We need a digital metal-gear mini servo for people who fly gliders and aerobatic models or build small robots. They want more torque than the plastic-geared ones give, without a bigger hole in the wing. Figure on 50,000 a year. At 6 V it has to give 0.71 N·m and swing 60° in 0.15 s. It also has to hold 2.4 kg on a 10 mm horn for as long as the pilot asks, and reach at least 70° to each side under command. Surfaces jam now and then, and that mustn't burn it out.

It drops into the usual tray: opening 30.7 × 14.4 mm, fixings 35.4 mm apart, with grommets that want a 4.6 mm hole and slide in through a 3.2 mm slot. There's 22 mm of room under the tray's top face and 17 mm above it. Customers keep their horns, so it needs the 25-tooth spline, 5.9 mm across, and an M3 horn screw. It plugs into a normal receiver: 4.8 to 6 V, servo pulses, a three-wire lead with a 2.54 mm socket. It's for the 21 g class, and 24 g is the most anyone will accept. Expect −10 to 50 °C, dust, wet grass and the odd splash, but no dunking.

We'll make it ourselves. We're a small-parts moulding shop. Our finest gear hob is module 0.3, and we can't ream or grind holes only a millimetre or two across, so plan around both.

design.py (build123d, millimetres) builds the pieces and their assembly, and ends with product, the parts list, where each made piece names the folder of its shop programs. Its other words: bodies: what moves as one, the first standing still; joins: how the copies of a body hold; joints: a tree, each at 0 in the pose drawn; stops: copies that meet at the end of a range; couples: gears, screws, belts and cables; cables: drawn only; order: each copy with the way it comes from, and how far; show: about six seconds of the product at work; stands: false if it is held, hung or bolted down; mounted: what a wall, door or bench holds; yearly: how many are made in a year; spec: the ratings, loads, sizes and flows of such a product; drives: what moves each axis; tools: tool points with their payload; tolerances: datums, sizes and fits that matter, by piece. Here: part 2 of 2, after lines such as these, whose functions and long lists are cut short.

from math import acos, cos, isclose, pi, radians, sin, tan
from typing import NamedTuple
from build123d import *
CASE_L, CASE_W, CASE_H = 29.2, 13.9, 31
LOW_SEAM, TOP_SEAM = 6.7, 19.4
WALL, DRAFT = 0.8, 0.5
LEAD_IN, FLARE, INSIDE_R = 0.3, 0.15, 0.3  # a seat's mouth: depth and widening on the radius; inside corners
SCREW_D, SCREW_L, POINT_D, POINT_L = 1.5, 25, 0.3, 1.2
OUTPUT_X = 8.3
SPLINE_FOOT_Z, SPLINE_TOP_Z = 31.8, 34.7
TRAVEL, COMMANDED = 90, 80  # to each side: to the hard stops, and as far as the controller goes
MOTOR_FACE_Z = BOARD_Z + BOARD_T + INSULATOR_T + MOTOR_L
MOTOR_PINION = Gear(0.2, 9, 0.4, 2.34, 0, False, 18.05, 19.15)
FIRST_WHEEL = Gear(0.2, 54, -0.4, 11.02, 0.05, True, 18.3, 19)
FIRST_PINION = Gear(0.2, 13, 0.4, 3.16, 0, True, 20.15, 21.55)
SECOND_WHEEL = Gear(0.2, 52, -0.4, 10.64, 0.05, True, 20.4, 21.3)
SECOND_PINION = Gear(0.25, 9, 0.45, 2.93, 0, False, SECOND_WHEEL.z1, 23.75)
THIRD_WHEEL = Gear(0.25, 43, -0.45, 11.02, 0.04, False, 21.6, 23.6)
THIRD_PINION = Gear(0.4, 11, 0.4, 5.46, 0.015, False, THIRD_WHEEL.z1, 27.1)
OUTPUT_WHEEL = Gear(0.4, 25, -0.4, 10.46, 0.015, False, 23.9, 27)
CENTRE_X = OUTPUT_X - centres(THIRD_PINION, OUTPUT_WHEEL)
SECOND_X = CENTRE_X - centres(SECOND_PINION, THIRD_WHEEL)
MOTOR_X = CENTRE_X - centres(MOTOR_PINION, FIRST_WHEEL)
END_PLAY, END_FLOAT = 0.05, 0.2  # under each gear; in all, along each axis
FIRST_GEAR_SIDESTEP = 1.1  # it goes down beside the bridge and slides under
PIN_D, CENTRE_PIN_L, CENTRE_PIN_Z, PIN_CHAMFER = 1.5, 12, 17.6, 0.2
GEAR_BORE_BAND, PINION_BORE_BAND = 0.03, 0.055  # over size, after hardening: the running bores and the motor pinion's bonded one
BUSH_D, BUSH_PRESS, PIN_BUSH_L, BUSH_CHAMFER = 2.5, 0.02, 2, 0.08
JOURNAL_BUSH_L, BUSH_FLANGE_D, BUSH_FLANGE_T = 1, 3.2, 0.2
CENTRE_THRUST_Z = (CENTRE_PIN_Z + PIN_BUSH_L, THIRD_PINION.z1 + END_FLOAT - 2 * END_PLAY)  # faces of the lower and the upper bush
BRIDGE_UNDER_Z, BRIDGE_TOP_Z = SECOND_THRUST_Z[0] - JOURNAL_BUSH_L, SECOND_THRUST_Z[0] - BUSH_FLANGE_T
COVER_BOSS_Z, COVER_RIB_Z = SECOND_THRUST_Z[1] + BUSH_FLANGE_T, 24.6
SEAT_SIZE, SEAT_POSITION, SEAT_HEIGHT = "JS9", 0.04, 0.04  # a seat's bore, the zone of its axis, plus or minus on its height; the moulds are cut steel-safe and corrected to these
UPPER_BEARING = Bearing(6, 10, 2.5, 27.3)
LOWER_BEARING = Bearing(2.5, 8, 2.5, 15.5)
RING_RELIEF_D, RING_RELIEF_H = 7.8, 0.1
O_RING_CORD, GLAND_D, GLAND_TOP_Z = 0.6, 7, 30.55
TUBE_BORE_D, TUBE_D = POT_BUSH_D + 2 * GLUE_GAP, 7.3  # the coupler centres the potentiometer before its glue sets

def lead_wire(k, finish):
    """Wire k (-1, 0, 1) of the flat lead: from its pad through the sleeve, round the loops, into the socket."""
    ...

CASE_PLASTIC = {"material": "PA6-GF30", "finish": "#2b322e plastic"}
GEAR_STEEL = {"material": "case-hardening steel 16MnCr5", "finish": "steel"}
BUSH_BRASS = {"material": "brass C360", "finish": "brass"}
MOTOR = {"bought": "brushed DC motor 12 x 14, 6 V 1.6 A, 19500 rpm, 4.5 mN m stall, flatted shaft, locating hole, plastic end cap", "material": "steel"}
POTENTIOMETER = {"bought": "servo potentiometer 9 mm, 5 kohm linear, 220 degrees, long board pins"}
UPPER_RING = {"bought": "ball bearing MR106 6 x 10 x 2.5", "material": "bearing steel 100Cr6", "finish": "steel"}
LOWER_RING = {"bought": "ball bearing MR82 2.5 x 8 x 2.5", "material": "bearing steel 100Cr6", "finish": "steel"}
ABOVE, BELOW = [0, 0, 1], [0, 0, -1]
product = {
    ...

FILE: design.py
    "pieces": {
        "Middle case": {"folder": "middle_case", **CASE_PLASTIC},
        "Top cover": {"folder": "top_cover", **CASE_PLASTIC},
        "Bottom cover": {"folder": "bottom_cover", **CASE_PLASTIC},
        "Case screw": {"bought": f"TAPPING {SCREW_D}x{SCREW_L}", "finish": "nickel"},
        "Label": {"folder": "label", "material": "PET", "finish": "#1c1615 plastic"},
        "Output gear": {"folder": "output_gear", **GEAR_STEEL, "finish": "nickel"},
        "Upper bearing outer ring": {**UPPER_RING, "grams": 0.4},
        "Upper bearing inner ring": {**UPPER_RING, "grams": 0.18},
        "Lower bearing outer ring": {**LOWER_RING, "grams": 0.41},
        "Lower bearing inner ring": {**LOWER_RING, "grams": 0.12},
        "Shaft O-ring": {"bought": f"ORING {UPPER_BEARING.bore}x{O_RING_CORD}", "material": "rubber NBR"},
        "Centre pin": {"bought": f"hardened dowel pin {PIN_D} h6 x {CENTRE_PIN_L}, ground, 60 HRC", "material": "bearing steel 100Cr6", "finish": "steel"},
        "Pin bush": {"bought": f"plain brass bush {PIN_D} H7 x {BUSH_D} x {PIN_BUSH_L}", **BUSH_BRASS},
        "Journal bush": {"bought": f"flanged brass bush {PIN_D} H7 x {BUSH_D} x {JOURNAL_BUSH_L}", **BUSH_BRASS},
        "Third gear": {"folder": "third_gear", **GEAR_STEEL},
        "Second gear": {"folder": "second_gear", **GEAR_STEEL},
        "First gear": {"folder": "first_gear", **GEAR_STEEL},
        "Motor pinion": {"folder": "motor_pinion", **GEAR_STEEL},
        "Motor can": {**MOTOR, "finish": "zinc steel", "grams": 3.9},
        "Motor rotor": {**MOTOR, "finish": "copper", "grams": 1.9},
        "Motor insulator": {"folder": "motor_insulator", "material": "PET", "finish": "white plastic"},
        "Coupler": {"folder": "coupler", "material": "acetal (POM)", "finish": "white plastic"},
        "Potentiometer body": {**POTENTIOMETER, "material": "PBT-GF30", "finish": "black plastic", "grams": 0.5},
        "Potentiometer shaft": {**POTENTIOMETER, "material": "brass C360", "finish": "brass", "grams": 0.15},
        "Control board": {"folder": "control_board", "material": "FR4", "finish": "green"},
        "Lead sleeve": {"folder": "lead_sleeve", "material": "rubber NBR", "finish": "black rubber"},
        "Lead socket": {"bought": "servo lead socket, 3-way, 2.54 pitch, 3 A", "material": "PA6", "finish": "black plastic", "grams": 0.4},
    },
    "bodies": {
        "case": ["Middle case-1"],
        "output": ["Output gear-1", "Upper bearing inner ring-1", "Lower bearing inner ring-1", "Coupler-1", "Potentiometer shaft-1"],
        "third gear": ["Third gear-1"],
        "second gear": ["Second gear-1"],
        "first gear": ["First gear-1"],
        "rotor": ["Motor rotor-1", "Motor pinion-1"],
    },
    "joins": [
        ["Motor pinion-1", "Motor rotor-1", "glue"],  # retaining compound; the flat carries the torque
        ["Upper bearing inner ring-1", "Output gear-1", "press"],  # a size-for-size push fit, so that the cover comes off
        ["Lower bearing inner ring-1", "Output gear-1", "press"],  # a size-for-size push fit
        ["Upper bearing outer ring-1", "Top cover-1", "press"],
        ["Lower bearing outer ring-1", "Middle case-1", "press"],
        ["Pin bush-1", "Middle case-1", "press"],
        ["Pin bush-2", "Top cover-1", "press"],
        ["Journal bush-1", "Middle case-1", "press"],
        ["Journal bush-2", "Top cover-1", "press"],
        ["Motor can-1", "Middle case-1", "glue"],
        ["Motor insulator-1", "Motor can-1", "glue"],  # self-adhesive on both sides
        ["Control board-1", "Motor insulator-1", "glue"],
        ["Potentiometer body-1", "Middle case-1", "glue"],
        ["Control board-1", "Motor can-1", "solder"],  # on the two tabs
        ["Control board-1", "Potentiometer body-1", "solder"],  # on the three pins
        ["Label-1", "Top cover-1", "glue"],  # self-adhesive
    ],
    "joints": [
        {"name": "output", "type": "hinge", "on": "case", "moves": "output", "at": [OUTPUT_X, 0, UPPER_BEARING.z], "axis": ABOVE, "range": [-TRAVEL, TRAVEL]},
        {"name": "third gear", "type": "hinge", "on": "case", "moves": "third gear", "at": [CENTRE_X, 0, THIRD_PINION.z0], "axis": ABOVE},
        {"name": "second gear", "type": "hinge", "on": "case", "moves": "second gear", "at": [SECOND_X, 0, SECOND_PINION.z0], "axis": ABOVE},
        {"name": "first gear", "type": "hinge", "on": "case", "moves": "first gear", "at": [CENTRE_X, 0, FIRST_PINION.z0], "axis": ABOVE},
        {"name": "rotor", "type": "hinge", "on": "case", "moves": "rotor", "at": [MOTOR_X, 0, MOTOR_FACE_Z], "axis": ABOVE},
    ],
    "stops": [{"joint": "output", "at": side * TRAVEL, "between": ["Output gear-1", "Middle case-1"]} for side in (-1, 1)],
    "couples": [
        {"follows": "third gear", "drive": "output", "ratio": -OUTPUT_WHEEL.teeth / THIRD_PINION.teeth, "between": ["Third gear-1", "Output gear-1"]},
        {"follows": "second gear", "drive": "third gear", "ratio": -THIRD_WHEEL.teeth / SECOND_PINION.teeth, "between": ["Second gear-1", "Third gear-1"]},
        {"follows": "first gear", "drive": "second gear", "ratio": -SECOND_WHEEL.teeth / FIRST_PINION.teeth, "between": ["First gear-1", "Second gear-1"]},
        {"follows": "rotor", "drive": "first gear", "ratio": -FIRST_WHEEL.teeth / MOTOR_PINION.teeth, "between": ["Motor pinion-1", "First gear-1"]},
    ],
    # Through lead and bridge the motor stalls at 1.5 A and gives 0.71 N m at the output, a third of it lasting; 60 degrees take under 0.15 s at 6 V, and under 0.18 s at 4.8 V
    "drives": [{"joint": "output", "by": ["Motor can-1", "Motor rotor-1"], "rated": 0.24, "peak": 0.71, "speed": 400, "brake": False}],
    # The payload hangs on the user's horn, 10 from the axis
    "tools": [{"on": "Output gear-1", "at": [OUTPUT_X, 0, SPLINE_TOP_Z], "payload_kg": 2.4}],
    # Supply: 4.8 to 6 V, 1.5 A at stall, from the receiver through the red and brown wires (26 AWG) to the board.
    # 3.3 V, 8 mA: from the board's regulator, for controller and potentiometer.
    # Motor: the board's MOSFET bridge (12 A parts), through the two tabs soldered into it; it drives, brakes and coasts, and each leg is interlocked.
    # Potentiometer: its three pins are soldered into the board, the wiper to the controller's converter.
    # Command: the orange wire to the controller's timer; the maker's firmware closes the loop and keeps 10 degrees short of the stops.
    # The firmware shorts the motor between pulses and before it reverses. It sums the winding's heat from duty and speed: a jam is cut to a third of the drive after 2 s, and a lasting overload is cut back further.
    # There is no brake or stop button; without supply the drive stops.
    "cables": [lead_wire(-1, "brown plastic"), lead_wire(0, "red plastic"), lead_wire(1, "orange plastic")],
    "order": [
        {"put": ["Middle case-1"]},
        {"put": ["Pin bush-1", "Journal bush-1"], "from": ABOVE, "travel": 8},  # pressed over an anvil in the motor's place
        {"put": ["Lower bearing outer ring-1", "Lower bearing inner ring-1"], "from": ABOVE, "travel": 12},
        {"group": "motor", "steps": [
            {"put": ["Motor can-1", "Motor rotor-1"]},
            {"put": ["Motor pinion-1"], "from": ABOVE, "travel": 4},
            {"put": ["Motor insulator-1"], "from": BELOW, "travel": 4},
        ]},
        {"put": ["@motor"], "from": BELOW, "travel": 20},
        {"put": ["First gear-1"], "path": [[FIRST_GEAR_SIDESTEP, 0, 0], [0, 0, 10]]},
        {"put": ["Centre pin-1"], "from": ABOVE, "travel": 12},  # h6 in H7: it slides into both bushes, and is shut in between deck and cover
        {"put": ["Second gear-1"], "from": ABOVE, "travel": 12},
        {"put": ["Third gear-1"], "from": ABOVE, "travel": 12},
        {"put": ["Output gear-1"], "from": ABOVE, "travel": 20},  # then teeth, pin, journals and bearings are greased
        {"group": "top cover", "steps": [
            {"put": ["Top cover-1"]},
            {"put": ["Pin bush-2", "Journal bush-2"], "from": BELOW, "travel": 14},
            {"put": ["Shaft O-ring-1"], "from": BELOW, "travel": 14},
            {"put": ["Upper bearing outer ring-1", "Upper bearing inner ring-1"], "from": BELOW, "travel": 14},
        ]},
        {"put": ["@top cover"], "from": ABOVE, "travel": 20},  # it keeps the gears in while the work lies upside down
        {"put": ["Coupler-1"], "from": BELOW, "travel": 18},
        {"put": ["Potentiometer body-1", "Potentiometer shaft-1"], "from": BELOW, "travel": 14},
        # Sleeve and socket come on the lead, which is soldered to the board beforehand
        {"put": ["Lead sleeve-1"], "from": BELOW, "travel": 8},
        {"put": ["Control board-1"], "from": BELOW, "travel": 6},  # over tabs, pins and pegs in one move; all five joints are soldered from outside
        {"put": ["Lead socket-1"], "from": ABOVE, "travel": 10},
        {"put": ["Bottom cover-1"], "from": BELOW, "travel": 10},
        {"put": [f"Case screw-{n}" for n in range(1, 5)], "from": BELOW, "travel": 30},
        {"put": ["Label-1"], "from": ABOVE, "travel": 8},
    ],
    "show": [
        {"move": {"output": 60}, "seconds": 1},
        {"move": {"output": -60}, "seconds": 1.5},
        {"move": {"output": COMMANDED}, "seconds": 1.2},
        {"move": {"output": -COMMANDED}, "seconds": 1.5},
        {"move": {"output": 0}, "seconds": 0.8},
    ],
    "stands": False,
    "mounted": ["Top cover-1"],
    "tolerances": {
        "Middle case": {"general": "ISO 2768-m", "datums": [[0, (CASE_W - WALL) / 2, TOP_SEAM], [OUTPUT_X, 0, LOWER_BEARING.z + 1]], "features": [
            {"at": [OUTPUT_X, 0, LOWER_BEARING.z + 1], "size": SEAT_SIZE},
            {"at": [CENTRE_X, 0, CENTRE_PIN_Z + 1], "size": SEAT_SIZE, "position": SEAT_POSITION},
            {"at": [SECOND_X, 0, BRIDGE_UNDER_Z + LEAD_IN], "size": SEAT_SIZE, "position": SEAT_POSITION},
            {"at": [MOTOR_X, 0, MOTOR_FACE_Z + LEAD_IN], "size": SEAT_SIZE, "position": SEAT_POSITION},
            {"at": [CENTRE_X + PIN_D / 2, 0, CENTRE_PIN_Z], "place": SEAT_HEIGHT},
            {"at": [SECOND_X - BUSH_FLANGE_D / 2, 0, BRIDGE_TOP_Z], "place": SEAT_HEIGHT},
            {"at": [OUTPUT_X + TUBE_D / 2, 0, LOWER_BEARING.z], "place": SEAT_HEIGHT}]},
        "Top cover": {"general": "ISO 2768-m", "datums": [[0, (CASE_W - WALL) / 2, TOP_SEAM], [OUTPUT_X, 0, UPPER_BEARING.z + 1]], "features": [
            {"at": [OUTPUT_X, 0, UPPER_BEARING.z + 1], "size": SEAT_SIZE},
            {"at": [CENTRE_X, 0, UPPER_BEARING.z + 1], "size": SEAT_SIZE, "position": SEAT_POSITION},
            {"at": [SECOND_X, 0, COVER_BOSS_Z + LEAD_IN], "size": SEAT_SIZE, "position": SEAT_POSITION},
            {"at": [CENTRE_X + (PIN_D + BUSH_D) / 4, 0, CENTRE_THRUST_Z[1] + PIN_BUSH_L], "place": SEAT_HEIGHT},
            {"at": [SECOND_X - BUSH_FLANGE_D / 2, 0, COVER_BOSS_Z], "place": SEAT_HEIGHT},
            {"at": [OUTPUT_X + (RING_RELIEF_D + UPPER_BEARING.outside) / 4, 0, UPPER_BEARING.top], "place": SEAT_HEIGHT},
            {"at": [OUTPUT_X + GLAND_D / 2, 0, GLAND_TOP_Z - O_RING_CORD / 2], "size": "JS11", "ra": 0.8}]},
        "Third gear": {"general": "ISO 2768-f", "datums": [[0, THIRD_WHEEL.root_d / 4, 0]], "features": [{"at": [0, 0, THIRD_WHEEL.face], "size": [0, GEAR_BORE_BAND]}]},
        "First gear": {"general": "ISO 2768-f", "datums": [[0, PIN_D, CENTRE_THRUST_Z[0] + END_PLAY - FIRST_WHEEL.z0]], "features": [
            {"at": [0, 0, FIRST_PINION.z0 - FIRST_WHEEL.z0], "size": [0, GEAR_BORE_BAND]}]},
        "Motor pinion": {"general": "ISO 2768-f", "datums": [[0, MOTOR_PINION.root_d / 2, 0]], "features": [
            {"at": [0, 0, MOTOR_PINION.face / 2], "size": [0, PINION_BORE_BAND]}]},
    },
    "spec": {"grams": 21, "volts": 6, "use": "vehicle", "celsius": [-10, 50], "loads": [{"joint": "output", "newton_metres": 0.71}]},
}
